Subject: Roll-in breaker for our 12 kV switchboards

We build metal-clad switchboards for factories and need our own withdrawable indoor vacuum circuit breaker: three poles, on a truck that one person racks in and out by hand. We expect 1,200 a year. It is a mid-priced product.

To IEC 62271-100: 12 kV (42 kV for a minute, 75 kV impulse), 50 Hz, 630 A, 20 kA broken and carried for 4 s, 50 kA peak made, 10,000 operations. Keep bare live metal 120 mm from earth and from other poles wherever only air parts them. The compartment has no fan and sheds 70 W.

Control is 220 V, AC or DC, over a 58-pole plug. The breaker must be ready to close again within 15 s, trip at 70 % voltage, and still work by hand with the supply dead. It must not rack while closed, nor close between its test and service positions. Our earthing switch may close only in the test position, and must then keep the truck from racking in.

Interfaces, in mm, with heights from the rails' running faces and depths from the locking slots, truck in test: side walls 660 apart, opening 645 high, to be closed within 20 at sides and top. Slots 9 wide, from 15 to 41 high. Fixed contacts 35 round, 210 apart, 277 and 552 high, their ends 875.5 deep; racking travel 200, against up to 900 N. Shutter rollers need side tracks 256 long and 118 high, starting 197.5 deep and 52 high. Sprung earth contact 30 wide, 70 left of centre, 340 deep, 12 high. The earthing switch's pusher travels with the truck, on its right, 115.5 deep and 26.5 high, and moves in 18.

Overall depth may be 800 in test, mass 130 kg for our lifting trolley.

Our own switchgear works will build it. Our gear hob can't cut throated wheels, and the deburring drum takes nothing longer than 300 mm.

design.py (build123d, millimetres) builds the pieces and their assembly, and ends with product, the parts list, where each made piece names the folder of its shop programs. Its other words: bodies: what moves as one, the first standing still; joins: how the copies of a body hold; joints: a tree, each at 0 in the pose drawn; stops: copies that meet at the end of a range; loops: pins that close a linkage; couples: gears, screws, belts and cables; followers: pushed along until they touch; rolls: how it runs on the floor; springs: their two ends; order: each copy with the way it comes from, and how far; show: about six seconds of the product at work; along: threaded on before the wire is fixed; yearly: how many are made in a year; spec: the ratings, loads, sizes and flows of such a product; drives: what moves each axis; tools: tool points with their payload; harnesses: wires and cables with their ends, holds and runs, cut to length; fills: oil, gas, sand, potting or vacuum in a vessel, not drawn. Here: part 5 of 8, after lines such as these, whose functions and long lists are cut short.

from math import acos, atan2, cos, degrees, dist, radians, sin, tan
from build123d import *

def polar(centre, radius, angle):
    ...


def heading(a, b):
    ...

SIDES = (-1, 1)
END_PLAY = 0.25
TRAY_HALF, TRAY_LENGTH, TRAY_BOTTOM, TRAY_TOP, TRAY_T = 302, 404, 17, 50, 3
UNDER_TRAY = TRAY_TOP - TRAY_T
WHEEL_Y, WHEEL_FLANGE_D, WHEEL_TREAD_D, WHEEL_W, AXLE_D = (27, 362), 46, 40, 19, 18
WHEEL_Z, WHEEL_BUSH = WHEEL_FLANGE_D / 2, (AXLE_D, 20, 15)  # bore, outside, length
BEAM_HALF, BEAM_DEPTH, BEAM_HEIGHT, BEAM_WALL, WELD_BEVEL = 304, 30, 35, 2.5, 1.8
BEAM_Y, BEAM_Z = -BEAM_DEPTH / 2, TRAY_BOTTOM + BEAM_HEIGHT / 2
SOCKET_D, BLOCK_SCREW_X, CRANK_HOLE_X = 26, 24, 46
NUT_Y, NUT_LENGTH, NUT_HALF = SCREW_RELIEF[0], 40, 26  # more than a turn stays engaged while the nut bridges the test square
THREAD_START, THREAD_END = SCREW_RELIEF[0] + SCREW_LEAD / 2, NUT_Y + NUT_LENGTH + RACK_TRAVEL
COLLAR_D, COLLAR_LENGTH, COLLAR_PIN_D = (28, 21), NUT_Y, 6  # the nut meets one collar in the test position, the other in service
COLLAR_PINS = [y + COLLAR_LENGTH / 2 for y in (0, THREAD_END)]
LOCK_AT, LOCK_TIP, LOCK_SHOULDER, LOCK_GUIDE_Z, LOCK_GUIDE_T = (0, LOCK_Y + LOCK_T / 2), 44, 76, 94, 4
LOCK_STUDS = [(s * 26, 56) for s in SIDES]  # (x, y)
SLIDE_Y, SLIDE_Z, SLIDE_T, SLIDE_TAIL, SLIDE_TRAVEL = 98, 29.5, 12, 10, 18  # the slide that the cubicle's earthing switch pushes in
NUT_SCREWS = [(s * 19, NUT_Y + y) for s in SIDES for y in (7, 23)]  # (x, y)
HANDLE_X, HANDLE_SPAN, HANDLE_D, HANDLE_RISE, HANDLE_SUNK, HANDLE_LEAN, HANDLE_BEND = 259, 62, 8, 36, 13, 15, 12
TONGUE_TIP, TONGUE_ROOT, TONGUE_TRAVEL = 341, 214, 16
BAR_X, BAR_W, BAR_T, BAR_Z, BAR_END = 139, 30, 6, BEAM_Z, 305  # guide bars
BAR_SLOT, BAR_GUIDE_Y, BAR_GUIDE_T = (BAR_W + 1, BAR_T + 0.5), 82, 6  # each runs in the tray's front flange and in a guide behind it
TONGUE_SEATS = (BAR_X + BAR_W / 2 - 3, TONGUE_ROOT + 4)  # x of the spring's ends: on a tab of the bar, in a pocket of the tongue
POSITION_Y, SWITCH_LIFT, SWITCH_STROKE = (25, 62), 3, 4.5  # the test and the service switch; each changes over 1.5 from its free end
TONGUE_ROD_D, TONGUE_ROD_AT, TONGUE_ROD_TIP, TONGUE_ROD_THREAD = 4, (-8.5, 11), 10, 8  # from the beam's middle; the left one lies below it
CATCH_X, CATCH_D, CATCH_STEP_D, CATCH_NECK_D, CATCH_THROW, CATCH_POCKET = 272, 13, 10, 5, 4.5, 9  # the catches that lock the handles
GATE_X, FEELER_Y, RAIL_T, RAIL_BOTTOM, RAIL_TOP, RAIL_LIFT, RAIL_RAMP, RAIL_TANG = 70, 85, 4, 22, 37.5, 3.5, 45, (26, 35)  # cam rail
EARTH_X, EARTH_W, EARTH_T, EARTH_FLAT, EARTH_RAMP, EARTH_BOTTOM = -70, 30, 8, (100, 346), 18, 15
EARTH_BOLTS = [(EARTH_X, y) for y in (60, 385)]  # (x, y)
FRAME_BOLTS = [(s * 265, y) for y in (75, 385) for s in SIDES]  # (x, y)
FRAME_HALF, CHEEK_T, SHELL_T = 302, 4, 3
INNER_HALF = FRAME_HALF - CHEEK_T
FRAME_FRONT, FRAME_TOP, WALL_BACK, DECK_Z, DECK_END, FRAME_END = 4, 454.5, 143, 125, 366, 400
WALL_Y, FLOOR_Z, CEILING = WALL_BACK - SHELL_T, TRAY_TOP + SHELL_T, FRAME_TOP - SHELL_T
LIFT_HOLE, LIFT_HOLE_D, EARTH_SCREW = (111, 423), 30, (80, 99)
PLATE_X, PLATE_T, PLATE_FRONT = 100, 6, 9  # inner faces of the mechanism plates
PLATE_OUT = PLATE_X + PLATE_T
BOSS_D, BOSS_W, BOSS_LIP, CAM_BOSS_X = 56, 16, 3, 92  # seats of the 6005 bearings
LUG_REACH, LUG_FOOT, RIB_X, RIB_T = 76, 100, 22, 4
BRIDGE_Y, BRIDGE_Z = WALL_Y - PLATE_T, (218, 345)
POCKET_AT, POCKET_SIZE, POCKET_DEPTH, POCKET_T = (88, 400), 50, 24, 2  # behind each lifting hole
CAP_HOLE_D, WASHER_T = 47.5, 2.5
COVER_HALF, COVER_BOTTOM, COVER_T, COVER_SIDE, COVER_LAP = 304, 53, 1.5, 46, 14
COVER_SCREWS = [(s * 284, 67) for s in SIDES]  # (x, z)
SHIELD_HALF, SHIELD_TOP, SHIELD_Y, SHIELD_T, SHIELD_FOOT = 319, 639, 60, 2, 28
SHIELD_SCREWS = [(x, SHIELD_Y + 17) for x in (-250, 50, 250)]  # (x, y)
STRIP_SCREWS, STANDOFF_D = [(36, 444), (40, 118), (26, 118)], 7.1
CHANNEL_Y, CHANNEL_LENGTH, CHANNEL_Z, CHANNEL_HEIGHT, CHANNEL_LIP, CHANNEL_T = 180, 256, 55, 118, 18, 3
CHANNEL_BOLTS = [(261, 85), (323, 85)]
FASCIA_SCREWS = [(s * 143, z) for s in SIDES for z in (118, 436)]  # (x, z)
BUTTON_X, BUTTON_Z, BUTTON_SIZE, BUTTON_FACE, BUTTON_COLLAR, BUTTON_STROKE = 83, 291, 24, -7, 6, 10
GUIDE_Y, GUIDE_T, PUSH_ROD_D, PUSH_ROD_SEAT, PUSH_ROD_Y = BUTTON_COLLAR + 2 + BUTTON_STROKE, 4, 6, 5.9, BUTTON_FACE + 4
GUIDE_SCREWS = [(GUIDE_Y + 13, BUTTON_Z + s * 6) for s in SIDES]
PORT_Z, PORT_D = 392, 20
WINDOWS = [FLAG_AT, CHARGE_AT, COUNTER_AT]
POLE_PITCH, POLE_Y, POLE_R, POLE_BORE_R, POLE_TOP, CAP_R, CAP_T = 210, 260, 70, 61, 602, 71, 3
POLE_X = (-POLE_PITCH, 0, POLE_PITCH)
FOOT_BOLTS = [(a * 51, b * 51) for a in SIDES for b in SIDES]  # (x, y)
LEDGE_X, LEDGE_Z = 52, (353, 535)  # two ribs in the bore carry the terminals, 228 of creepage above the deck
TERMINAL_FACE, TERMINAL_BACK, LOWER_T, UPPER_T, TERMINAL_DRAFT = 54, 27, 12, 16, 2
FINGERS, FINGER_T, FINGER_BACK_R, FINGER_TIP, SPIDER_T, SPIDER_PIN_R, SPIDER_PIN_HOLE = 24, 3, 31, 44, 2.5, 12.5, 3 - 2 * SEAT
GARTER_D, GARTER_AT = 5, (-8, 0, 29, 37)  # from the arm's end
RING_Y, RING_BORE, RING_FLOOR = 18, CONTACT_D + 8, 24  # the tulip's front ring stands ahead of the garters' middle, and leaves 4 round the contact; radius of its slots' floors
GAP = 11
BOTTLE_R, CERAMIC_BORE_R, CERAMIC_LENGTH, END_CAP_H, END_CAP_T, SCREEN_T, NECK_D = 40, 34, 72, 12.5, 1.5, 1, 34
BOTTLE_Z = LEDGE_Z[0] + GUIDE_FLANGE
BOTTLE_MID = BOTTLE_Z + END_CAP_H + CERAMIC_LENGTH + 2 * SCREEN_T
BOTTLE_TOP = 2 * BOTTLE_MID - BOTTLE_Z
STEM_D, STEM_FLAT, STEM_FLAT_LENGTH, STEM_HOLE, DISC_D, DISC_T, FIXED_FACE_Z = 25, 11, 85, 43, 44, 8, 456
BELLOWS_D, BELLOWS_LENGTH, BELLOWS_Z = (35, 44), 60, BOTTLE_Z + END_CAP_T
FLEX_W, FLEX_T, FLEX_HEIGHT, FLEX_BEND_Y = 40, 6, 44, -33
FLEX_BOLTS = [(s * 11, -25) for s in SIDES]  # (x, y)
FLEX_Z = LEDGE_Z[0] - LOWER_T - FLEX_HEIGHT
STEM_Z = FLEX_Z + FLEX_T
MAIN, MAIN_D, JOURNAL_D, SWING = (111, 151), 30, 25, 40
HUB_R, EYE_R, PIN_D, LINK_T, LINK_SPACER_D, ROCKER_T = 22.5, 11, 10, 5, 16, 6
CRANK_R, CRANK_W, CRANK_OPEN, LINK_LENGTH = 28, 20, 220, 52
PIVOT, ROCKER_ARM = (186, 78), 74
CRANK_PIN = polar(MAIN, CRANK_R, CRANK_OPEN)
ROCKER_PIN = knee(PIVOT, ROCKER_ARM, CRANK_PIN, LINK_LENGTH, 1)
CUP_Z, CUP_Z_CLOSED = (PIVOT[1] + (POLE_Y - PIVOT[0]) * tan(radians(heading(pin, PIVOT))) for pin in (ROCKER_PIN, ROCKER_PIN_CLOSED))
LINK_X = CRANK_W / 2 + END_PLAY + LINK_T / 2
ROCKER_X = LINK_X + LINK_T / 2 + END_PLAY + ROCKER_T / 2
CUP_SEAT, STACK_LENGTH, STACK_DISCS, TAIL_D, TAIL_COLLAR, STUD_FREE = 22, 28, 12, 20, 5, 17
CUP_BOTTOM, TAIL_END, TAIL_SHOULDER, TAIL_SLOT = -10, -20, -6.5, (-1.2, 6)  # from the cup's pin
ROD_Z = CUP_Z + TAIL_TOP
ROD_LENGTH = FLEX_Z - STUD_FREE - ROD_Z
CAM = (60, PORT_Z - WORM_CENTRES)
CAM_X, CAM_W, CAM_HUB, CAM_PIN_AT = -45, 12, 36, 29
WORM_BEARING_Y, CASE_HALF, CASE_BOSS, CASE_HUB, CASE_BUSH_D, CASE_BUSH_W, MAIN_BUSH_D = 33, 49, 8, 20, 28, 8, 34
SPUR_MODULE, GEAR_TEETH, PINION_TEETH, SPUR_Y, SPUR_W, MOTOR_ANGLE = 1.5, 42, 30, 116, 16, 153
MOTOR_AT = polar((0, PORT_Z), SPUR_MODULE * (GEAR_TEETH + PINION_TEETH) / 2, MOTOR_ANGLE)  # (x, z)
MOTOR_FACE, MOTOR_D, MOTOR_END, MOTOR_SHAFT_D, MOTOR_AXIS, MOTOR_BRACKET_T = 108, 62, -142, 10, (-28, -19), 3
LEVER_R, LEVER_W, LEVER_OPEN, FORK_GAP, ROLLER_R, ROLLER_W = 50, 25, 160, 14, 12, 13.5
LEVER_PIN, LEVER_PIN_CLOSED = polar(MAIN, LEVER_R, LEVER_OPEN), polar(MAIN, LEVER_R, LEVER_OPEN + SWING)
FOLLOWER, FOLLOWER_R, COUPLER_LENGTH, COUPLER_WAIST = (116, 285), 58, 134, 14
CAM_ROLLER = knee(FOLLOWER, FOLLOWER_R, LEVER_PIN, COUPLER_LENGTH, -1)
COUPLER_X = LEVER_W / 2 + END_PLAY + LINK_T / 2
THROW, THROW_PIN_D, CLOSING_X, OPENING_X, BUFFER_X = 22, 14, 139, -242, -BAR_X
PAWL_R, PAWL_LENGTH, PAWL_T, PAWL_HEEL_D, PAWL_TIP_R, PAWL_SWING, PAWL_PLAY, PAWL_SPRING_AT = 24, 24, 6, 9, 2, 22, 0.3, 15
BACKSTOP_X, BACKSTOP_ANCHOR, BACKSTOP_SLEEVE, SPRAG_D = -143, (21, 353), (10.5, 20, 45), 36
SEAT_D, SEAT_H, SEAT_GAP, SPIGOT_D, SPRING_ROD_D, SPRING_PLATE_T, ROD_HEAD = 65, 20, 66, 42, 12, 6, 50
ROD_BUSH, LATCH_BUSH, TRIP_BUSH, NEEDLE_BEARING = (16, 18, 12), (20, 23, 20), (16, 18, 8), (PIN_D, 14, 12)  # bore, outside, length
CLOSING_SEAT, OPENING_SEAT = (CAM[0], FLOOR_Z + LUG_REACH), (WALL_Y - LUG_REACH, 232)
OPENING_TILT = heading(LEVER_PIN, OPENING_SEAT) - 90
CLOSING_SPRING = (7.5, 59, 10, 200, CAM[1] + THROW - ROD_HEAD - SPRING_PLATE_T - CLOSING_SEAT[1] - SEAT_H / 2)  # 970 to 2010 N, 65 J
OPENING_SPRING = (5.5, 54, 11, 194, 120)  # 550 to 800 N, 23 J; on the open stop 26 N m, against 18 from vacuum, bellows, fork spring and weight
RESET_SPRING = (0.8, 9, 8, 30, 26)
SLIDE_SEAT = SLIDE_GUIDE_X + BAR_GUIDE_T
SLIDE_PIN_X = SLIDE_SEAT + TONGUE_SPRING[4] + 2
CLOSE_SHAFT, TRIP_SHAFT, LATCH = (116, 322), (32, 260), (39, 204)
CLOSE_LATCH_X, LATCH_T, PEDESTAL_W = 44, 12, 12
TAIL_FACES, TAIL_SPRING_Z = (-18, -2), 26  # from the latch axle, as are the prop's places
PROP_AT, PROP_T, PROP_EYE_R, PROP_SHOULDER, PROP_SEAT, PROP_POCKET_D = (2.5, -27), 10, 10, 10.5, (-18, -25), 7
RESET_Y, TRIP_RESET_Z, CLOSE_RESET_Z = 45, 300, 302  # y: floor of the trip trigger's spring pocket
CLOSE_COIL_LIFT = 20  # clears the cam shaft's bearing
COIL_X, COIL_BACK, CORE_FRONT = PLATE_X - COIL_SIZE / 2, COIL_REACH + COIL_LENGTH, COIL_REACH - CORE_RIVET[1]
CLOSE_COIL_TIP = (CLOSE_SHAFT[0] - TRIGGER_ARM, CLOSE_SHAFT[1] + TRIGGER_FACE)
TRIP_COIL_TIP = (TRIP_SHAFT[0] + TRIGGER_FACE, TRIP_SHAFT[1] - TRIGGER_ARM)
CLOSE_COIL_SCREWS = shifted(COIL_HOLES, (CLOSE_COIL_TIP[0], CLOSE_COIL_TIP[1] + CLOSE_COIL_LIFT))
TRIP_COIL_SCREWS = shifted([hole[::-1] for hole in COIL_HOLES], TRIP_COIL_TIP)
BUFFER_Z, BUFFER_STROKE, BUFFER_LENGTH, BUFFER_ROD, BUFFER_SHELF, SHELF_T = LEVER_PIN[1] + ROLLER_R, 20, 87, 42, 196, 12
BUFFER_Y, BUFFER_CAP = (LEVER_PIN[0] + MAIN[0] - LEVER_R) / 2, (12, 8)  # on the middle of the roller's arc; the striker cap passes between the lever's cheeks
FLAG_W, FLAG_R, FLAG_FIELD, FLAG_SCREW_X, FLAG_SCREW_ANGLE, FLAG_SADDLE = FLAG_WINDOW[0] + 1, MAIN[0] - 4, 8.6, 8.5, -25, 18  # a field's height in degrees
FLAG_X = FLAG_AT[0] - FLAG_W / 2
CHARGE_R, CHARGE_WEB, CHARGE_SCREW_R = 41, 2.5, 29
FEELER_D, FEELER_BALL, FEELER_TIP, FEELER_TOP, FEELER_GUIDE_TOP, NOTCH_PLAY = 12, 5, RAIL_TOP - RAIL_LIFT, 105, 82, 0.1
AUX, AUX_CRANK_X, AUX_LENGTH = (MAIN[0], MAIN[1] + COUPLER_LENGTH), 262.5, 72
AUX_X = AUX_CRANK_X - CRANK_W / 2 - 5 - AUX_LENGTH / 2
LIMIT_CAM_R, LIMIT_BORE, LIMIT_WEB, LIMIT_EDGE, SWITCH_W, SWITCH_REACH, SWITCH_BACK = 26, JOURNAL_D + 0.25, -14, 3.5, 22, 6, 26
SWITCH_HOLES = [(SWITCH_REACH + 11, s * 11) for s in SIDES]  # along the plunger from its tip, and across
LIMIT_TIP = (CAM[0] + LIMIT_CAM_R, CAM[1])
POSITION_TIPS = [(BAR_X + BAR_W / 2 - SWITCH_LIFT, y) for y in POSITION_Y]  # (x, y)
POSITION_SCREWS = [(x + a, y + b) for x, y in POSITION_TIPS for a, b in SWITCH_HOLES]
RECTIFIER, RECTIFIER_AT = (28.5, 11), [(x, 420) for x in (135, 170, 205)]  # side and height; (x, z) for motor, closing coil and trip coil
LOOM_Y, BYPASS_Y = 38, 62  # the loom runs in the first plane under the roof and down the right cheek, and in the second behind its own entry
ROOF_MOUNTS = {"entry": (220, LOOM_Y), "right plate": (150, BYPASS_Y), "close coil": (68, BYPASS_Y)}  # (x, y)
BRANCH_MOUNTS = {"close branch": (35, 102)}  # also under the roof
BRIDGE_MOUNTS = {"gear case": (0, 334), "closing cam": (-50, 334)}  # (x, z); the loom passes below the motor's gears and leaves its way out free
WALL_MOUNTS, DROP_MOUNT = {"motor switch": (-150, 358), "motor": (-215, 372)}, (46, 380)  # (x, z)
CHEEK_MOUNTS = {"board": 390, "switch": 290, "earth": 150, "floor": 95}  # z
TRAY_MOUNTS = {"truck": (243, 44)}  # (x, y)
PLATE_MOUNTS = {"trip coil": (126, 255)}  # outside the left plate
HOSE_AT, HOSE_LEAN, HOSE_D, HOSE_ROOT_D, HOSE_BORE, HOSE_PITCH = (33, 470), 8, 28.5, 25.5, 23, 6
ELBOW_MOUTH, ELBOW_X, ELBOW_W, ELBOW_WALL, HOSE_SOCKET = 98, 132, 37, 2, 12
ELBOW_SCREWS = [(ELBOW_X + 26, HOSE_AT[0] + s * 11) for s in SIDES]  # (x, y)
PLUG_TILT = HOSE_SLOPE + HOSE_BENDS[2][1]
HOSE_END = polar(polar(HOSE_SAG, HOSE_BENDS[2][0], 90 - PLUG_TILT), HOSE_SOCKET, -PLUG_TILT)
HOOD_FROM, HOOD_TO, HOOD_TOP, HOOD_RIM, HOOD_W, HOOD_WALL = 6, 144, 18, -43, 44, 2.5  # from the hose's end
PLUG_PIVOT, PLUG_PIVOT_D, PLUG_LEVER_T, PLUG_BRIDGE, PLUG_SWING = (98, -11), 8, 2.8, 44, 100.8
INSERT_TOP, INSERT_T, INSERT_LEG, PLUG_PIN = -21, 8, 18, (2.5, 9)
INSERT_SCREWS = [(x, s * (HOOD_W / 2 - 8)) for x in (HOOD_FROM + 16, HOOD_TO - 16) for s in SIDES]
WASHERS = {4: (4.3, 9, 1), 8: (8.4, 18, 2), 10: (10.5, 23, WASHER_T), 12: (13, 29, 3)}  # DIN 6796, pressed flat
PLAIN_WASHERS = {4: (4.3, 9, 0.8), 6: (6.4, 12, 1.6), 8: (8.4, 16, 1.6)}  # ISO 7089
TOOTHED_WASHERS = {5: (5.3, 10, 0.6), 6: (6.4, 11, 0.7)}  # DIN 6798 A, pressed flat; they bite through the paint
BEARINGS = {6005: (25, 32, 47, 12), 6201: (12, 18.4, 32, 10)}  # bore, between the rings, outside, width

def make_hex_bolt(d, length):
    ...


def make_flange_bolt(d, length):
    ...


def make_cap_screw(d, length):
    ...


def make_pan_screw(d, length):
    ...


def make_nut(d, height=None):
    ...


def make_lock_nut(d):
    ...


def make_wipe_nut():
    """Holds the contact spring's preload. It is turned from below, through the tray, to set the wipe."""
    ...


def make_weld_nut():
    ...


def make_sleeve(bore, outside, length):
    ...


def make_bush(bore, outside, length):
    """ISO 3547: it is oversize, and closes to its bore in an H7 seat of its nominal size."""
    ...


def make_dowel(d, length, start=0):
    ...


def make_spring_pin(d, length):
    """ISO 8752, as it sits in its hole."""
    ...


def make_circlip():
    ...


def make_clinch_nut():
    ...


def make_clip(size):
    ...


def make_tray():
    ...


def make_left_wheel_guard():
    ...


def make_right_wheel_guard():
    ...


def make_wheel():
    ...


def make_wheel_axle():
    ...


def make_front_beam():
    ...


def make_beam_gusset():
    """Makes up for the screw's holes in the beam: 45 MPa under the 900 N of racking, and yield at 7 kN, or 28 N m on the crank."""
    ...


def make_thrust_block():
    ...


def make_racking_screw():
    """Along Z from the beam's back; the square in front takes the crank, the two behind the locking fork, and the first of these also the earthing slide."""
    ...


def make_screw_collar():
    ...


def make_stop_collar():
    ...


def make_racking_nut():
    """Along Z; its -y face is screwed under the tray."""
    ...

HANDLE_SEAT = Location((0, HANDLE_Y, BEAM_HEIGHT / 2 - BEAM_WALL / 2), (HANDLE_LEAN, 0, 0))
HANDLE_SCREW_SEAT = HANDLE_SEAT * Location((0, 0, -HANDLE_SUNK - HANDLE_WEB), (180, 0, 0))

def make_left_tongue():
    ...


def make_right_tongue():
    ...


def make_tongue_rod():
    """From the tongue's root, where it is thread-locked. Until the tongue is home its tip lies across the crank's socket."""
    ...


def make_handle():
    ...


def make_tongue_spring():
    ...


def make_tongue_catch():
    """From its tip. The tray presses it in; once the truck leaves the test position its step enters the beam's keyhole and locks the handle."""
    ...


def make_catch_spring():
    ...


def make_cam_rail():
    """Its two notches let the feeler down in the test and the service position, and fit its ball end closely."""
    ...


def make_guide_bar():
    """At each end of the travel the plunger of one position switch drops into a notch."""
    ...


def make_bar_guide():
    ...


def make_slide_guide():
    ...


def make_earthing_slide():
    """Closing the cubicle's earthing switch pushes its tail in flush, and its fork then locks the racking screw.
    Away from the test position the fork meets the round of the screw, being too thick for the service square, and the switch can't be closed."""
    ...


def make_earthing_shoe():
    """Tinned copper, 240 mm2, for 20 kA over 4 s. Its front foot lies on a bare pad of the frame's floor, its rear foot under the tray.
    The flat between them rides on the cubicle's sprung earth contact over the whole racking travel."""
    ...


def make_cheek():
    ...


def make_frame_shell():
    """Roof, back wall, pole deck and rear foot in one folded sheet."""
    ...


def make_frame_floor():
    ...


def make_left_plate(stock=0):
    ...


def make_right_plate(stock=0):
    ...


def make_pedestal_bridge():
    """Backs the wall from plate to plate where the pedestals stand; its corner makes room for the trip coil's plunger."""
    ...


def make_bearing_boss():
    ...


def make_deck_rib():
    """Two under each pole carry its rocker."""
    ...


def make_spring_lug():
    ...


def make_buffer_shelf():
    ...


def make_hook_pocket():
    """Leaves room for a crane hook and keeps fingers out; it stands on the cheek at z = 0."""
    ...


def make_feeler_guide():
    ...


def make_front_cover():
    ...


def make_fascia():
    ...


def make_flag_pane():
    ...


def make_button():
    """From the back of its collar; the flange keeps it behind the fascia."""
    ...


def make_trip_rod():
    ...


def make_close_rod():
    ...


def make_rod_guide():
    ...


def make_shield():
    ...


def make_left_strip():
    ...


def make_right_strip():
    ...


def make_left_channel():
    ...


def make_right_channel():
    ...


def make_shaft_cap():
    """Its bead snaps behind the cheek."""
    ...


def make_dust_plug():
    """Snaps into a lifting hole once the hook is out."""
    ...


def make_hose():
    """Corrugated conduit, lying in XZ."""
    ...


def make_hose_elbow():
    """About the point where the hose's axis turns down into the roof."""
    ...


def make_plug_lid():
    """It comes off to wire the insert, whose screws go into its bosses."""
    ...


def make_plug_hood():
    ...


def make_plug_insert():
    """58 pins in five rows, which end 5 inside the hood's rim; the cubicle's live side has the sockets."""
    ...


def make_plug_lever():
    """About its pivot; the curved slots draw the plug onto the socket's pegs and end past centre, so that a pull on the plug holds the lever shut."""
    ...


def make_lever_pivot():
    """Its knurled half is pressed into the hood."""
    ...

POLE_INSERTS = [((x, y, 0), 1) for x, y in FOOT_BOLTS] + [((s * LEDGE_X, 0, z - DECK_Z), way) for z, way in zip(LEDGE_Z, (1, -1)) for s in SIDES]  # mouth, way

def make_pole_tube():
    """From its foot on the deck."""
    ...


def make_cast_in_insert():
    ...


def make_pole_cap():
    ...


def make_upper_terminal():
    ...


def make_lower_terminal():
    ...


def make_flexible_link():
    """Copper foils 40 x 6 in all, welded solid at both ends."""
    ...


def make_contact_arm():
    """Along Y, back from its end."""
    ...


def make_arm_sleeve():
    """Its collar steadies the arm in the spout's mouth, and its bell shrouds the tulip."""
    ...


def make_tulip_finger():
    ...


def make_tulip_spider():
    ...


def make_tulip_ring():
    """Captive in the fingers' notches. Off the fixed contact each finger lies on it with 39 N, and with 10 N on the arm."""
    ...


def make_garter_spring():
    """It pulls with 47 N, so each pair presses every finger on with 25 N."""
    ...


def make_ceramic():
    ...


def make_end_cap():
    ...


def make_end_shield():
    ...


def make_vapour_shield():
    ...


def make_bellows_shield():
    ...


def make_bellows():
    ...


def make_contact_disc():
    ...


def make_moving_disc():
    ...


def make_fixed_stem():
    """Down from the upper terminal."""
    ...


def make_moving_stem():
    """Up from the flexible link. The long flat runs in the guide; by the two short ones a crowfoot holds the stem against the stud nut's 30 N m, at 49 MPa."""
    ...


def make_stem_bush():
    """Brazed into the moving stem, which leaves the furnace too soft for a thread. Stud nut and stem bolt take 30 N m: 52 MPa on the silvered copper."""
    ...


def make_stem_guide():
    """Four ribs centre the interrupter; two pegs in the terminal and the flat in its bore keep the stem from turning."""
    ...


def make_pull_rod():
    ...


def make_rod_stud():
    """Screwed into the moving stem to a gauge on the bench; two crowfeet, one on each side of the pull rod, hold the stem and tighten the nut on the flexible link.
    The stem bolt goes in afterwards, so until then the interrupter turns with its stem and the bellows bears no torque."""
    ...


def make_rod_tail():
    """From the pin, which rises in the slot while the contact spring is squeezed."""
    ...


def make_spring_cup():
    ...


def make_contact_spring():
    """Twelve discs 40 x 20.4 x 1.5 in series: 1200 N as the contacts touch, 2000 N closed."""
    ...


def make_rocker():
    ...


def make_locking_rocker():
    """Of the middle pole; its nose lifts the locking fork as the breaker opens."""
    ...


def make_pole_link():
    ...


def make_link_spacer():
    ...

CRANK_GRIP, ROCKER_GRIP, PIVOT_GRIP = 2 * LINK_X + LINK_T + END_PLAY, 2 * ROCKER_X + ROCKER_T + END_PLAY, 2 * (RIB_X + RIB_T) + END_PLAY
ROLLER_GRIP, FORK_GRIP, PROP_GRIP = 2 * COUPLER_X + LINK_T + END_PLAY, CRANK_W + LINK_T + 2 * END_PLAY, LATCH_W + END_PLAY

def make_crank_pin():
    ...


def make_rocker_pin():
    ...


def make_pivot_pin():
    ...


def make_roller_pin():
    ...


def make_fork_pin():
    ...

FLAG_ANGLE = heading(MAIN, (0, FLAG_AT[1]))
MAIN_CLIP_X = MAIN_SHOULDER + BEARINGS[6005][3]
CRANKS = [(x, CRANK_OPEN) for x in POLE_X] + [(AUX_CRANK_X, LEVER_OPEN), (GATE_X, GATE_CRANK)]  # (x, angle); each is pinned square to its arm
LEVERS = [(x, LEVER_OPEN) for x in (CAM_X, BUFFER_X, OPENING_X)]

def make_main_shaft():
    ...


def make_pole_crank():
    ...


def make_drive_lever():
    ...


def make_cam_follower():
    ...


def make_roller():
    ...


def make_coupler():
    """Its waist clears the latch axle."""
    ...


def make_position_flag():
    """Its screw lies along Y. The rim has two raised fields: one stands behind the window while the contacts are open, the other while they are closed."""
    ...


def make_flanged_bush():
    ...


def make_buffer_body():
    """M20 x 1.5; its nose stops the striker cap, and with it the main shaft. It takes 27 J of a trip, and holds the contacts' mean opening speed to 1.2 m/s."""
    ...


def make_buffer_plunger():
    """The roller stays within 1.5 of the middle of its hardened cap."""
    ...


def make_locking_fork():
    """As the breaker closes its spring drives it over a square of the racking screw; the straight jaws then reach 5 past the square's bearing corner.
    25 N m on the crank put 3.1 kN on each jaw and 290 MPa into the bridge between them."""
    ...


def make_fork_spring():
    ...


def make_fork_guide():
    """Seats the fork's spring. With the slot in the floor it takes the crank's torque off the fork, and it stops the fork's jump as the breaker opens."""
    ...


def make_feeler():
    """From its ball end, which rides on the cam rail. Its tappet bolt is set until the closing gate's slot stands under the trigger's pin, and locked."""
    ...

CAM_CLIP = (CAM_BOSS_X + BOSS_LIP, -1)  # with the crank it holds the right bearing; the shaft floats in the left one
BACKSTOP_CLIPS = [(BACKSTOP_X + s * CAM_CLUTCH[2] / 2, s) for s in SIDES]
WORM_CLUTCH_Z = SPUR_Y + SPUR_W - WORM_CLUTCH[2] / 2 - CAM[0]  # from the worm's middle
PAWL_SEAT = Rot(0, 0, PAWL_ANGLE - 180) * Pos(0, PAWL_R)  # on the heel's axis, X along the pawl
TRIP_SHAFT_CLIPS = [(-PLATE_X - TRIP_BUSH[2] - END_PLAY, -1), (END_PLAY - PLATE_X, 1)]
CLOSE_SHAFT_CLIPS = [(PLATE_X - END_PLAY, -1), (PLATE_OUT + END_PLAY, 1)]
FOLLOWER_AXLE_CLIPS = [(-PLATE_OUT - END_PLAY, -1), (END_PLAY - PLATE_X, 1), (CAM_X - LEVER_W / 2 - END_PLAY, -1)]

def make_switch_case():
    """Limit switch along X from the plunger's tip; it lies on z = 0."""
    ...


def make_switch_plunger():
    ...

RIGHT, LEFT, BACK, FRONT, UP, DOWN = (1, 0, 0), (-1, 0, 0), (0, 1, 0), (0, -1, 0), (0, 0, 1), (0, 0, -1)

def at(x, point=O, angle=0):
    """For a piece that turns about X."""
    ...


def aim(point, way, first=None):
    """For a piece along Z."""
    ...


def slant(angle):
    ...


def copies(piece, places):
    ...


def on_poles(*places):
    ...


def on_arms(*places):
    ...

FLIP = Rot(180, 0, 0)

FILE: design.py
WHEELS = [aim((s * TRAY_HALF, y, WHEEL_Z), (s, 0, 0)) for y in WHEEL_Y for s in SIDES]
SCREW_PLACE = aim((0, 0, BEAM_Z), BACK)
POSITION_PLACES = [Pos(x, y, UNDER_TRAY - SWITCH_W) for x, y in POSITION_TIPS]
LIMIT_PLACE = aim((-PLATE_OUT, *LIMIT_TIP), LEFT)
SWITCHES = {"test": (POSITION_PLACES[0], 0), "service": (POSITION_PLACES[1], SWITCH_LIFT), "charged": (LIMIT_PLACE, SWITCH_LIFT)}  # place, how far pressed
BOSSES = [aim((s * x, *axis), (s, 0, 0)) for x, axis in ((INNER_HALF - BOSS_W, MAIN), (CAM_BOSS_X, CAM)) for s in SIDES]
STRIP_FIXINGS = [aim((s * FRAME_HALF, *p), (s, 0, 0)) for s in SIDES for p in STRIP_SCREWS]
STRIP_GAP = SHIELD_HALF - SHIELD_T - FRAME_HALF
HOSE_PLACE = at(0, HOSE_AT, HOSE_LEAN)
PLUG_PLACE = HOSE_PLACE * Location((HOSE_END[0], 0, HOSE_END[1]), (0, PLUG_TILT, 0))
PLUG_LEVER_PLACE = PLUG_PLACE * Pos(PLUG_PIVOT[0], 0, PLUG_PIVOT[1])
THROW_AT = (CAM[0], CAM[1] + THROW)
OPENING_PLACE = at(OPENING_X, OPENING_SEAT, OPENING_TILT)
OPENING_TOP = OPENING_PLACE * Pos(0, 0, SEAT_H / 2 + OPENING_SPRING[4])
CLOSING_PLACE = at(CLOSING_X, CLOSING_SEAT)
CLOSING_TOP = CLOSING_PLACE * Pos(0, 0, SEAT_H / 2 + CLOSING_SPRING[4])
WORM_PLACE = aim((0, CAM[0], PORT_Z), BACK)
WORM_BEARINGS = [WORM_PLACE * Pos(0, 0, z) for z in (-WORM_BEARING_Y - BEARINGS[6201][3], WORM_BEARING_Y)]
GEAR_PLACE, WHEEL_PLACE, WORM_CLUTCH_PLACE = aim((0, SPUR_Y, PORT_Z), BACK), aim((0, *CAM), RIGHT, UP), WORM_PLACE * Pos(0, 0, WORM_CLUTCH_Z)
PINION_PLACE = aim((MOTOR_AT[0], SPUR_Y, MOTOR_AT[1]), BACK) * Rot(0, 0, 180 / PINION_TEETH - MOTOR_ANGLE)
MOTOR_PLACE = Pos(MOTOR_AT[0], MOTOR_FACE, MOTOR_AT[1])
COIL_PLACES = [aim((-COIL_X, *TRIP_COIL_TIP), BACK, LEFT), aim((COIL_X, *CLOSE_COIL_TIP), UP) * Pos(0, 0, CLOSE_COIL_LIFT)]
UNDER_SHOE = [Pos(*p, z - EARTH_T) * FLIP for p, z in zip(EARTH_BOLTS, (TRAY_TOP, UNDER_TRAY))]
SLIDE_SPRING_PLACE = aim((SLIDE_SEAT, SLIDE_Y, SLIDE_Z), RIGHT)
FORK_SPRING_PLACE = Pos(*LOCK_AT, LOCK_SHOULDER)
CHARGE_FIXINGS = [aim((CLOSE_LATCH_X, CAM[0] + s * CHARGE_SCREW_R, CAM[1]), RIGHT) for s in SIDES]
COIL_FIXINGS = [aim((s * PLATE_OUT, *p), (s, 0, 0)) for s, screws in zip(SIDES, (TRIP_COIL_SCREWS, CLOSE_COIL_SCREWS)) for p in screws]
RECTIFIER_PLACES = [aim((x, WALL_Y, z), FRONT) for x, z in RECTIFIER_AT]
RESET_PLACES = [aim((-BUTTON_X, RESET_Y + RESET_SPRING[4], TRIP_RESET_Z), FRONT), aim((BUTTON_X, WALL_Y, CLOSE_RESET_Z), FRONT)]
LATCH_PLACE, BACKSTOP_PLACE = at(CAM_X, LATCH), Pos(BACKSTOP_X, 0, 0) * WHEEL_PLACE
PROP_PLACE, PROP_SPRING_PLACE = LATCH_PLACE * at(0, PROP_AT), LATCH_PLACE * at(0, PROP_SEAT)
TAIL_FRONT, TAIL_BACK = (LATCH_PLACE * aim((0, y, TAIL_SPRING_Z), way) for y, way in zip(TAIL_FACES, (FRONT, BACK)))
PAWL_PLACE = WHEEL_PLACE * PAWL_SEAT
PAWL_SPRING_PLACE = PAWL_PLACE * aim((PAWL_SPRING_AT, -PAWL_T / 2, 0), FRONT)
EARTH_FIXINGS, COVER_FIXINGS = [aim((s * FRAME_HALF, *EARTH_SCREW), (s, 0, 0)) for s in SIDES], [aim((x, 0, z), FRONT) for x, z in COVER_SCREWS]
AUX_PLACE = at(AUX_X, AUX)
MOUNTS = {  # the loom runs along each mount's X
    "hood": PLUG_PLACE * aim((40, 0, HOOD_TOP - HOOD_WALL), DOWN),
    **{name: aim((*p, CEILING), DOWN) for name, p in ROOF_MOUNTS.items()},
    **{name: aim((*p, CEILING), DOWN, BACK) for name, p in BRANCH_MOUNTS.items()},
    **{name: aim((INNER_HALF, LOOM_Y, z), LEFT, UP) for name, z in CHEEK_MOUNTS.items()},
    **{name: aim((*p, UNDER_TRAY), DOWN) for name, p in TRAY_MOUNTS.items()},
    **{name: aim((-PLATE_OUT, *p), LEFT, UP) for name, p in PLATE_MOUNTS.items()},
    **{name: aim((x, y, z), FRONT) for y, places in ((BRIDGE_Y, BRIDGE_MOUNTS), (WALL_Y, WALL_MOUNTS)) for name, (x, z) in places.items()},
    "drop": aim((DROP_MOUNT[0], WALL_Y, DROP_MOUNT[1]), FRONT, UP),
}
AUX_PINS = [polar(axis, CRANK_R, LEVER_OPEN) for axis in (MAIN, AUX)]
FORK_PINS = [at(x, LEVER_PIN) for x in (OPENING_X, BUFFER_X)] + [at(AUX_CRANK_X + LINK_T / 2 + END_PLAY / 2, p) * Rot(0, 0, turn) for p, turn in zip(AUX_PINS, (0, 180))]
CUP_PIN = (POLE_Y, CUP_Z)
ROLLERS = [at(CAM_X, CAM_ROLLER), at(CAM_X, LEVER_PIN), at(BUFFER_X, LEVER_PIN)]
ROLLER_PINS = [at(CAM_X, p) * Rot(0, 180, 0) for p in (CAM_ROLLER, LEVER_PIN)]
ROCKER_PINS = [at(x, p) * Rot(0, 180 if x > 0 else 0, 0) for x in POLE_X for p in (ROCKER_PIN, CUP_PIN)]
SPINDLE_CLIPS = [(x, way, axis) for clips, axis in ((FOLLOWER_AXLE_CLIPS, FOLLOWER), (CLOSE_SHAFT_CLIPS, CLOSE_SHAFT), (TRIP_SHAFT_CLIPS, TRIP_SHAFT)) for x, way in clips]

if __name__ == "__main__":
    assembly = Compound(children=[
        Pos() * make_tray(),  # Tray-1
        Pos(-TRAY_HALF, 0, TRAY_TOP) * make_left_wheel_guard(),  # Left wheel guard-1
        Pos(TRAY_HALF, 0, TRAY_TOP) * make_right_wheel_guard(),  # Right wheel guard-1
        *copies(make_bar_guide(), [Pos(s * BAR_X, BAR_GUIDE_Y, BAR_Z) for s in SIDES]),  # Bar guide
        Location((SLIDE_SEAT, SLIDE_Y, SLIDE_Z), (0, 0, 90)) * make_slide_guide(),  # Slide guide-1
        Pos(0, SLIDE_Y, 0) * make_earthing_slide(),  # Earthing slide-1
        aim((SLIDE_PIN_X, SLIDE_Y - 12, SLIDE_Z), BACK) * make_spring_pin(4, 24),  # Slide pin-1
        *copies(make_wheel(), [p * Pos(0, 0, END_PLAY) for p in WHEELS]),  # Wheel
        *copies(make_bush(*WHEEL_BUSH), [p * Pos(0, 0, END_PLAY) for p in WHEELS]),  # Wheel bush
        *copies(make_wheel_axle(), WHEELS),  # Wheel axle
        *copies(make_sleeve(*WASHERS[10]), [p * Pos(0, 0, -TRAY_T) * FLIP for p in WHEELS]),  # Spring washer
        *copies(make_hex_bolt(10, 20), [p * Pos(0, 0, -TRAY_T - WASHER_T) * FLIP for p in WHEELS]),  # Axle bolt
        Pos(0, BEAM_Y, BEAM_Z) * make_front_beam(),  # Front beam-1
        Pos(0, 0, TRAY_BOTTOM) * make_beam_gusset(),  # Beam gusset-1
        *copies(make_guide_bar(), [Pos(s * BAR_X, 0, BAR_Z) for s in SIDES]),  # Guide bar
        Pos(0, BEAM_Y, BEAM_Z) * make_thrust_block(),  # Thrust block-1
        *copies(make_pan_screw(5, 12), [aim((s * BLOCK_SCREW_X, -BEAM_DEPTH, BEAM_Z), FRONT) for s in SIDES]),  # Block screw
        SCREW_PLACE * make_racking_screw(),  # Racking screw-1
        SCREW_PLACE * make_screw_collar(),  # Screw collar-1
        SCREW_PLACE * Pos(0, 0, THREAD_END) * make_stop_collar(),  # Stop collar-1
        aim((-13, COLLAR_PINS[0], BEAM_Z), RIGHT) * make_spring_pin(COLLAR_PIN_D, 26),  # Collar pin-1
        aim((-10, COLLAR_PINS[1], BEAM_Z), RIGHT) * make_spring_pin(COLLAR_PIN_D, 20),  # Stop pin-1
        SCREW_PLACE * Pos(0, 0, NUT_Y) * make_racking_nut(),  # Racking nut-1
        *copies(make_cap_screw(6, 16), [Pos(*p, TRAY_TOP) for p in NUT_SCREWS]),  # Nut screw
        Pos(-HANDLE_X, BEAM_Y, BEAM_Z) * make_left_tongue(),  # Left tongue-1
        Pos(HANDLE_X, BEAM_Y, BEAM_Z) * make_right_tongue(),  # Right tongue-1
        *copies(make_tongue_rod(), [aim((s * TONGUE_ROOT, BEAM_Y + TONGUE_ROD_AT[0], BEAM_Z + s * TONGUE_ROD_AT[1]), (-s, 0, 0)) for s in SIDES]),  # Tongue rod
        *copies(make_handle(), [Pos(s * HANDLE_X, BEAM_Y, BEAM_Z) * HANDLE_SEAT for s in SIDES]),  # Handle
        *copies(make_cap_screw(4, 16), [Pos(s * HANDLE_X + leg * HANDLE_SPAN / 2, BEAM_Y, BEAM_Z) * HANDLE_SCREW_SEAT for s in SIDES for leg in SIDES]),  # Handle screw

        *copies(make_tongue_spring(), [aim((s * TONGUE_SEATS[0], BEAM_Y, BAR_Z), (s, 0, 0)) for s in SIDES] + [SLIDE_SPRING_PLACE]),  # Tongue spring
        *copies(make_tongue_catch(), [Pos(s * CATCH_X, 0, BEAM_Z) for s in SIDES]),  # Tongue catch
        *copies(make_catch_spring(), [aim((s * CATCH_X, -CATCH_POCKET, BEAM_Z), FRONT) for s in SIDES]),  # Catch spring
        at(GATE_X) * make_cam_rail(),  # Cam rail-1
        at(EARTH_X) * make_earthing_shoe(),  # Earthing shoe-1
        *copies(make_flange_bolt(10, 30), [Pos(*p, FLOOR_Z) for p in EARTH_BOLTS]),  # Shoe bolt
        *copies(make_sleeve(*WASHERS[10]), UNDER_SHOE),  # Shoe washer
        *copies(make_nut(10), [p * Pos(0, 0, WASHER_T) for p in UNDER_SHOE]),  # Shoe nut
        *copies(make_switch_case(), [p for p, _ in SWITCHES.values()]),  # Switch case
        *copies(make_switch_plunger(), [p * Pos(pressed, 0, 0) for p, pressed in SWITCHES.values()]),  # Switch plunger
        *copies(make_pan_screw(3, 25), [Pos(*p, UNDER_TRAY - SWITCH_W) * FLIP for p in POSITION_SCREWS] + [LIMIT_PLACE * Pos(*p, SWITCH_W) for p in SWITCH_HOLES]),  # Switch screw

        Pos() * make_frame_shell(),  # Frame shell-1
        Pos() * make_frame_floor(),  # Frame floor-1
        *copies(make_cheek(), [at(s * (FRAME_HALF - CHEEK_T / 2)) for s in SIDES]),  # Cheek
        at(-PLATE_X - PLATE_T / 2) * make_left_plate(),  # Left plate-1
        at(PLATE_X + PLATE_T / 2) * make_right_plate(),  # Right plate-1
        *copies(make_bearing_boss(), BOSSES[:2]),  # Bearing boss
        *copies(make_deck_rib(), [at(x + s * (RIB_X + RIB_T / 2)) for x in POLE_X for s in SIDES]),  # Deck rib
        *copies(make_spring_lug(), [at(OPENING_X + s * (SEAT_GAP + PLATE_T) / 2, OPENING_SEAT, 90) for s in SIDES] + [at(CLOSING_X + (SEAT_GAP + PLATE_T) / 2, CLOSING_SEAT)]),  # Spring lug
        Pos(BUFFER_X, BUFFER_Y, BUFFER_SHELF) * make_buffer_shelf(),  # Buffer shelf-1
        Pos() * make_pedestal_bridge(),  # Pedestal bridge-1
        Pos(GATE_X, FEELER_Y, TRAY_TOP) * make_feeler_guide(),  # Feeler guide-1
        *copies(make_hook_pocket(), [aim((-INNER_HALF, *POCKET_AT), RIGHT), aim((INNER_HALF, *POCKET_AT), LEFT, UP)]),  # Hook pocket
        *copies(make_flange_bolt(10, 20), [Pos(*p, FLOOR_Z) for p in FRAME_BOLTS]),  # Frame bolt
        *copies(make_nut(10), [Pos(*p, UNDER_TRAY) * FLIP for p in FRAME_BOLTS]),  # Frame nut
        *copies(make_sleeve(*TOOTHED_WASHERS[6]), EARTH_FIXINGS),  # Earth washer
        *copies(make_pan_screw(6, 16), [p * Pos(0, 0, TOOTHED_WASHERS[6][2]) for p in EARTH_FIXINGS]),  # Earth screw
        *copies(make_nut(6), [aim((s * INNER_HALF, *EARTH_SCREW), (-s, 0, 0)) for s in SIDES]),  # Earth nut

        Pos() * make_front_cover(),  # Front cover-1
        *copies(make_sleeve(5, STANDOFF_D, 8), [p * Pos(0, 0, -COVER_T) * FLIP for p in COVER_FIXINGS]),  # Cover standoff
        *copies(make_sleeve(*TOOTHED_WASHERS[5]), COVER_FIXINGS),  # Cover washer
        *copies(make_pan_screw(5, 10), [p * Pos(0, 0, TOOTHED_WASHERS[5][2]) for p in COVER_FIXINGS]),  # Cover screw
        Pos() * make_fascia(),  # Fascia-1
        *copies(make_flag_pane(), [Pos(x, 0, z) for x, z in WINDOWS]),  # Flag pane
        *copies(make_pan_screw(3.5, 9.5), [aim((x, COVER_T, z), BACK) for x, z in FASCIA_SCREWS]),  # Fascia screw
        Pos(-BUTTON_X, BUTTON_COLLAR, BUTTON_Z) * make_button(),  # Open button-1
        Pos(BUTTON_X, BUTTON_COLLAR, BUTTON_Z) * make_button(),  # Close button-1
        Pos(-BUTTON_X, PUSH_ROD_Y, BUTTON_Z) * make_trip_rod(),  # Trip rod-1
        Pos(BUTTON_X, PUSH_ROD_Y, BUTTON_Z) * make_close_rod(),  # Close rod-1
        *copies(make_rod_guide(), [Location((s * BUTTON_X, GUIDE_Y, BUTTON_Z), (0, 90 - 90 * s, 0)) for s in SIDES]),  # Rod guide
        *copies(make_pan_screw(4, 10), [aim((s * PLATE_OUT, *p), (s, 0, 0)) for s in SIDES for p in GUIDE_SCREWS]),  # Guide screw
        Pos(0, SHIELD_Y, FRAME_TOP) * make_shield(),  # Shield-1
        *copies(make_clinch_nut(), [Pos(*p, CEILING) * FLIP for p in SHIELD_SCREWS]),  # Shield nut
        *copies(make_flange_bolt(6, 10), [Pos(*p, FRAME_TOP + SHIELD_T) for p in SHIELD_SCREWS]),  # Shield screw
        at(-SHIELD_HALF) * make_left_strip(),  # Left strip-1
        at(SHIELD_HALF) * make_right_strip(),  # Right strip-1
        *copies(make_sleeve(5, STANDOFF_D, CHEEK_T + STRIP_GAP), [p * Pos(0, 0, -CHEEK_T) for p in STRIP_FIXINGS]),  # Strip spacer
        *copies(make_pan_screw(5, 10), [p * Pos(0, 0, STRIP_GAP + SHIELD_T) for p in STRIP_FIXINGS]),  # Strip screw
        Pos(-FRAME_HALF, CHANNEL_Y, CHANNEL_Z) * make_left_channel(),  # Left channel-1
        Pos(FRAME_HALF, CHANNEL_Y, CHANNEL_Z) * make_right_channel(),  # Right channel-1
        *copies(make_hex_bolt(8, 16), [aim((s * (FRAME_HALF + CHANNEL_T), *p), (s, 0, 0)) for s in SIDES for p in CHANNEL_BOLTS]),  # Channel bolt
        *copies(make_weld_nut(), [aim((s * INNER_HALF, *p), (-s, 0, 0)) for s in SIDES for p in CHANNEL_BOLTS]),  # Channel nut
        *copies(make_shaft_cap(), [aim((s * FRAME_HALF, *MAIN), (s, 0, 0)) for s in SIDES]),  # Shaft cap
        *copies(make_dust_plug(), [aim((s * FRAME_HALF, *LIFT_HOLE), (s, 0, 0)) for s in SIDES]),  # Dust plug

        HOSE_PLACE * make_hose(),  # Hose-1
        at(ELBOW_X, HOSE_AT) * make_hose_elbow(),  # Hose elbow-1
        *copies(make_sleeve(4, STANDOFF_D, 8), [Pos(*p, FRAME_TOP) * FLIP for p in ELBOW_SCREWS]),  # Elbow standoff
        *copies(make_pan_screw(4, 8), [Pos(*p, FRAME_TOP + ELBOW_WALL) for p in ELBOW_SCREWS]),  # Elbow screw
        PLUG_PLACE * make_plug_hood(),  # Plug hood-1
        PLUG_PLACE * make_plug_lid(),  # Plug lid-1
        PLUG_PLACE * Pos(0, 0, INSERT_TOP) * make_plug_insert(),  # Plug insert-1
        *copies(make_pan_screw(3.5, 32), [PLUG_PLACE * Pos(*p, INSERT_TOP - 4) * FLIP for p in INSERT_SCREWS]),  # Insert screw
        PLUG_LEVER_PLACE * make_plug_lever(),  # Plug lever-1
        *copies(make_lever_pivot(), [PLUG_LEVER_PLACE * aim((0, s * (HOOD_W / 2 - 6), 0), (0, s, 0)) for s in SIDES]),  # Lever pivot

        *copies(make_pole_tube(), on_poles(Pos(0, 0, DECK_Z))),  # Pole tube
        *copies(make_cast_in_insert(), on_poles(*[Pos(0, 0, DECK_Z) * aim(mouth, (0, 0, way)) for mouth, way in POLE_INSERTS])),  # Cast-in insert
        *copies(make_flange_bolt(8, 16), on_poles(*[Pos(*p, DECK_Z - SHELL_T) * FLIP for p in FOOT_BOLTS])),  # Foot bolt
        *copies(make_pole_cap(), on_poles(Pos(0, 0, POLE_TOP - CAP_T))),  # Pole cap
        *copies(make_upper_terminal(), on_poles(Pos(0, 0, LEDGE_Z[1]))),  # Upper terminal
        *copies(make_sleeve(*PLAIN_WASHERS[8]), on_poles(*[Pos(s * LEDGE_X, 0, LEDGE_Z[1] + UPPER_T) for s in SIDES])),  # Upper washer
        *copies(make_cap_screw(8, 30), on_poles(*[Pos(s * LEDGE_X, 0, LEDGE_Z[1] + UPPER_T + PLAIN_WASHERS[8][2]) for s in SIDES])),  # Upper screw
        *copies(make_sleeve(*WASHERS[12]), on_poles(Pos(0, 0, LEDGE_Z[1] + UPPER_T))),  # Stem washer
        *copies(make_hex_bolt(12, 55), on_poles(Pos(0, 0, LEDGE_Z[1] + UPPER_T + WASHERS[12][2]))),  # Stem bolt
        *copies(make_lower_terminal(), on_poles(Pos(0, 0, LEDGE_Z[0]))),  # Lower terminal
        *copies(make_cap_screw(8, 25), on_poles(*[Pos(s * LEDGE_X, 0, LEDGE_Z[0] - LOWER_T) * FLIP for s in SIDES])),  # Lower screw
        *copies(make_flexible_link(), on_poles(Pos(0, 0, FLEX_Z))),  # Flexible link
        *copies(make_sleeve(*WASHERS[8]), on_poles(*[Pos(*p, FLEX_Z + FLEX_HEIGHT - FLEX_T) * FLIP for p in FLEX_BOLTS])),  # Link washer
        *copies(make_hex_bolt(8, 18), on_poles(*[Pos(*p, FLEX_Z + FLEX_HEIGHT - FLEX_T - WASHERS[8][2]) * FLIP for p in FLEX_BOLTS])),  # Link bolt
        *copies(make_contact_arm(), on_arms(Pos())),  # Contact arm
        *copies(make_arm_sleeve(), on_arms(Pos())),  # Arm sleeve
        *copies(make_dowel(12, 360, -360), on_arms(aim((0, SPIDER_T + 15, 0), BACK))),  # Arm stud
        *copies(make_tulip_spider(), on_arms(aim((0, 0, 0), BACK))),  # Tulip spider
        *copies(make_tulip_ring(), on_arms(aim((0, RING_Y, 0), BACK))),  # Tulip ring
        *copies(make_dowel(3, 8), on_arms(aim((SPIDER_PIN_R, SPIDER_T, 0), FRONT))),  # Spider pin
        *copies(make_sleeve(*WASHERS[12]), on_arms(aim((0, SPIDER_T, 0), BACK))),  # Arm washer
        *copies(make_nut(12), on_arms(aim((0, SPIDER_T + WASHERS[12][2], 0), BACK))),  # Arm nut
        *copies(make_tulip_finger(), on_arms(*[Rot(0, 360 * k / FINGERS, 0) for k in range(FINGERS)])),  # Tulip finger
        *copies(make_garter_spring(), on_arms(*[aim((0, y, 0), BACK) for y in GARTER_AT])),  # Garter spring

        *copies(make_end_cap(), on_poles(Pos(0, 0, BOTTLE_Z), Pos(0, 0, BOTTLE_TOP) * FLIP)),  # End cap
        *copies(make_end_shield(), on_poles(Pos(0, 0, BOTTLE_Z + END_CAP_H), Pos(0, 0, BOTTLE_TOP - END_CAP_H) * FLIP)),  # End shield
        *copies(make_ceramic(), on_poles(Pos(0, 0, BOTTLE_MID - SCREEN_T) * FLIP, Pos(0, 0, BOTTLE_MID + SCREEN_T))),  # Ceramic
        *copies(make_vapour_shield(), on_poles(Pos(0, 0, BOTTLE_MID) * FLIP, Pos(0, 0, BOTTLE_MID))),  # Vapour shield
        *copies(make_contact_disc(), on_poles(Pos(0, 0, FIXED_FACE_Z))),  # Contact disc
        *copies(make_moving_disc(), on_poles(Pos(0, 0, FIXED_FACE_Z - GAP) * FLIP)),  # Moving disc
        *copies(make_fixed_stem(), on_poles(Pos(0, 0, LEDGE_Z[1]))),  # Fixed stem
        *copies(make_moving_stem(), on_poles(Pos(0, 0, STEM_Z))),  # Moving stem
        *copies(make_stem_bush(), on_poles(Pos(0, 0, STEM_Z))),  # Stem bush
        *copies(make_bellows(), on_poles(Pos(0, 0, BELLOWS_Z))),  # Bellows
        *copies(make_bellows_shield(), on_poles(Pos(0, 0, BELLOWS_Z + BELLOWS_LENGTH))),  # Bellows shield
        *copies(make_stem_guide(), on_poles(Pos(0, 0, LEDGE_Z[0]))),  # Stem guide

        *copies(make_pull_rod(), on_poles(Pos(0, 0, ROD_Z))),  # Pull rod
        *copies(make_rod_stud(), on_poles(Pos(0, 0, ROD_Z + ROD_LENGTH))),  # Rod stud
        *copies(make_sleeve(*WASHERS[12]), on_poles(Pos(0, 0, FLEX_Z) * FLIP)),  # Stud washer
        *copies(make_nut(12), on_poles(Pos(0, 0, FLEX_Z - WASHERS[12][2]) * FLIP)),  # Stud nut
        *copies(make_rod_tail(), on_poles(Pos(0, 0, CUP_Z))),  # Rod tail
        *copies(make_contact_spring(), on_poles(Pos(0, 0, CUP_Z + CUP_SEAT))),  # Contact spring
        *copies(make_spring_cup(), on_poles(Pos(0, 0, CUP_Z))),  # Spring cup
        *copies(make_wipe_nut(), on_poles(Pos(0, 0, CUP_Z + CUP_BOTTOM) * FLIP)),  # Wipe nut
        *copies(make_rocker(), [at(x + s * ROCKER_X, PIVOT, heading(ROCKER_PIN, PIVOT)) for x in POLE_X[::2] for s in SIDES]),  # Rocker
        *copies(make_locking_rocker(), [at(s * ROCKER_X, PIVOT, heading(ROCKER_PIN, PIVOT)) for s in SIDES]),  # Locking rocker
        *copies(make_pole_link(), [at(x + s * LINK_X, CRANK_PIN, heading(CRANK_PIN, ROCKER_PIN)) for x in POLE_X for s in SIDES]),  # Pole link
        *copies(make_link_spacer(), [aim((x - CRANK_W / 2, *ROCKER_PIN), RIGHT) for x in POLE_X]),  # Link spacer
        *copies(make_crank_pin(), [at(x, CRANK_PIN) for x in POLE_X]),  # Crank pin
        *copies(make_rocker_pin(), ROCKER_PINS),  # Rocker pin
        *copies(make_pivot_pin(), [at(x, PIVOT) for x in POLE_X]),  # Pivot pin
        *copies(make_clip(8), [aim((x + CRANK_GRIP / 2, *CRANK_PIN), RIGHT, UP) for x in POLE_X]),  # Crank clip
        *copies(make_clip(8), [p * aim((ROCKER_GRIP / 2, 0, 0), RIGHT) for p in ROCKER_PINS]),  # Rocker clip
        *copies(make_clip(8), [aim((x + PIVOT_GRIP / 2, *PIVOT), RIGHT) for x in POLE_X]),  # Pivot clip

        at(0, MAIN) * make_main_shaft(),  # Main shaft-1
        *copies(make_sleeve(*BEARINGS[6005][:2], BEARINGS[6005][3]), [p * Pos(0, 0, BOSS_LIP) for p in BOSSES]),  # Bearing inner
        *copies(make_sleeve(*BEARINGS[6005][1:]), [p * Pos(0, 0, BOSS_LIP) for p in BOSSES]),  # Bearing outer
        *copies(make_circlip(), [aim((s * MAIN_CLIP_X, *MAIN), (s, 0, 0)) for s in SIDES] + [aim((x, *CAM), (way, 0, 0)) for x, way in [*BACKSTOP_CLIPS, CAM_CLIP]]),  # Shaft circlip
        *copies(make_flanged_bush(), [aim((s * PLATE_X, *MAIN), (-s, 0, 0)) for s in SIDES]),  # Flanged bush
        *copies(make_bush(*TRIP_BUSH), [aim((s * PLATE_X, *TRIP_SHAFT), (s, 0, 0)) for s in SIDES]),  # Trip bush
        *copies(make_pole_crank(), [at(x, MAIN, angle) for x, angle in CRANKS]),  # Pole crank
        *copies(make_drive_lever(), [at(x, MAIN, angle) for x, angle in LEVERS]),  # Drive lever
        *copies(make_spring_pin(8, 2 * HUB_R), [at(x, MAIN, angle) * Pos(0, 0, -HUB_R) for x, angle in CRANKS + LEVERS]),  # Lever dowel
        at(FLAG_X, MAIN, FLAG_ANGLE - FLAG_SCREW_ANGLE) * make_position_flag(),  # Position flag-1
        aim((FLAG_X + FLAG_SCREW_X, *MAIN), slant(FLAG_ANGLE - FLAG_SCREW_ANGLE)) * Pos(0, 0, FLAG_SADDLE - 0.1) * make_pan_screw(5, 12),  # Flag screw-1
        at(CAM_X, FOLLOWER, heading(FOLLOWER, CAM_ROLLER)) * make_cam_follower(),  # Cam follower-1
        *copies(make_roller(), ROLLERS),  # Roller
        *copies(make_sleeve(*NEEDLE_BEARING), [p * aim((-NEEDLE_BEARING[2] / 2, 0, 0), RIGHT) for p in ROLLERS]),  # Needle bearing
        *copies(make_coupler(), [at(CAM_X + s * COUPLER_X, LEVER_PIN, heading(LEVER_PIN, CAM_ROLLER)) for s in SIDES] + [at(AUX_CRANK_X + LINK_X, AUX_PINS[0], 90)]),  # Coupler
        *copies(make_roller_pin(), ROLLER_PINS),  # Roller pin
        *copies(make_clip(8), [p * aim((ROLLER_GRIP / 2, 0, 0), RIGHT) for p in ROLLER_PINS]),  # Roller clip
        *copies(make_fork_pin(), FORK_PINS),  # Fork pin
        *copies(make_clip(8), [p * aim((FORK_GRIP / 2, 0, 0), RIGHT) for p in FORK_PINS]),  # Fork clip
        Pos(BUFFER_X, BUFFER_Y, BUFFER_Z + BUFFER_CAP[1]) * make_buffer_body(),  # Buffer body-1
        Pos(BUFFER_X, BUFFER_Y, BUFFER_Z) * make_buffer_plunger(),  # Buffer plunger-1
        Pos(BUFFER_X, BUFFER_Y, BUFFER_SHELF + SHELF_T) * make_nut(20, 10),  # Buffer nut-1
        Pos() * make_locking_fork(),  # Locking fork-1
        Pos() * make_fork_guide(),  # Fork guide-1
        FORK_SPRING_PLACE * make_fork_spring(),  # Fork spring-1
        *copies(make_dowel(6, 16), [Pos(*p, TRAY_TOP) for p in LOCK_STUDS]),  # Guide stud
        *copies(make_lock_nut(6), [Pos(*p, FLOOR_Z + LOCK_GUIDE_T) for p in LOCK_STUDS]),  # Guide nut
        Pos(GATE_X, FEELER_Y, FEELER_TIP) * make_feeler(),  # Feeler-1
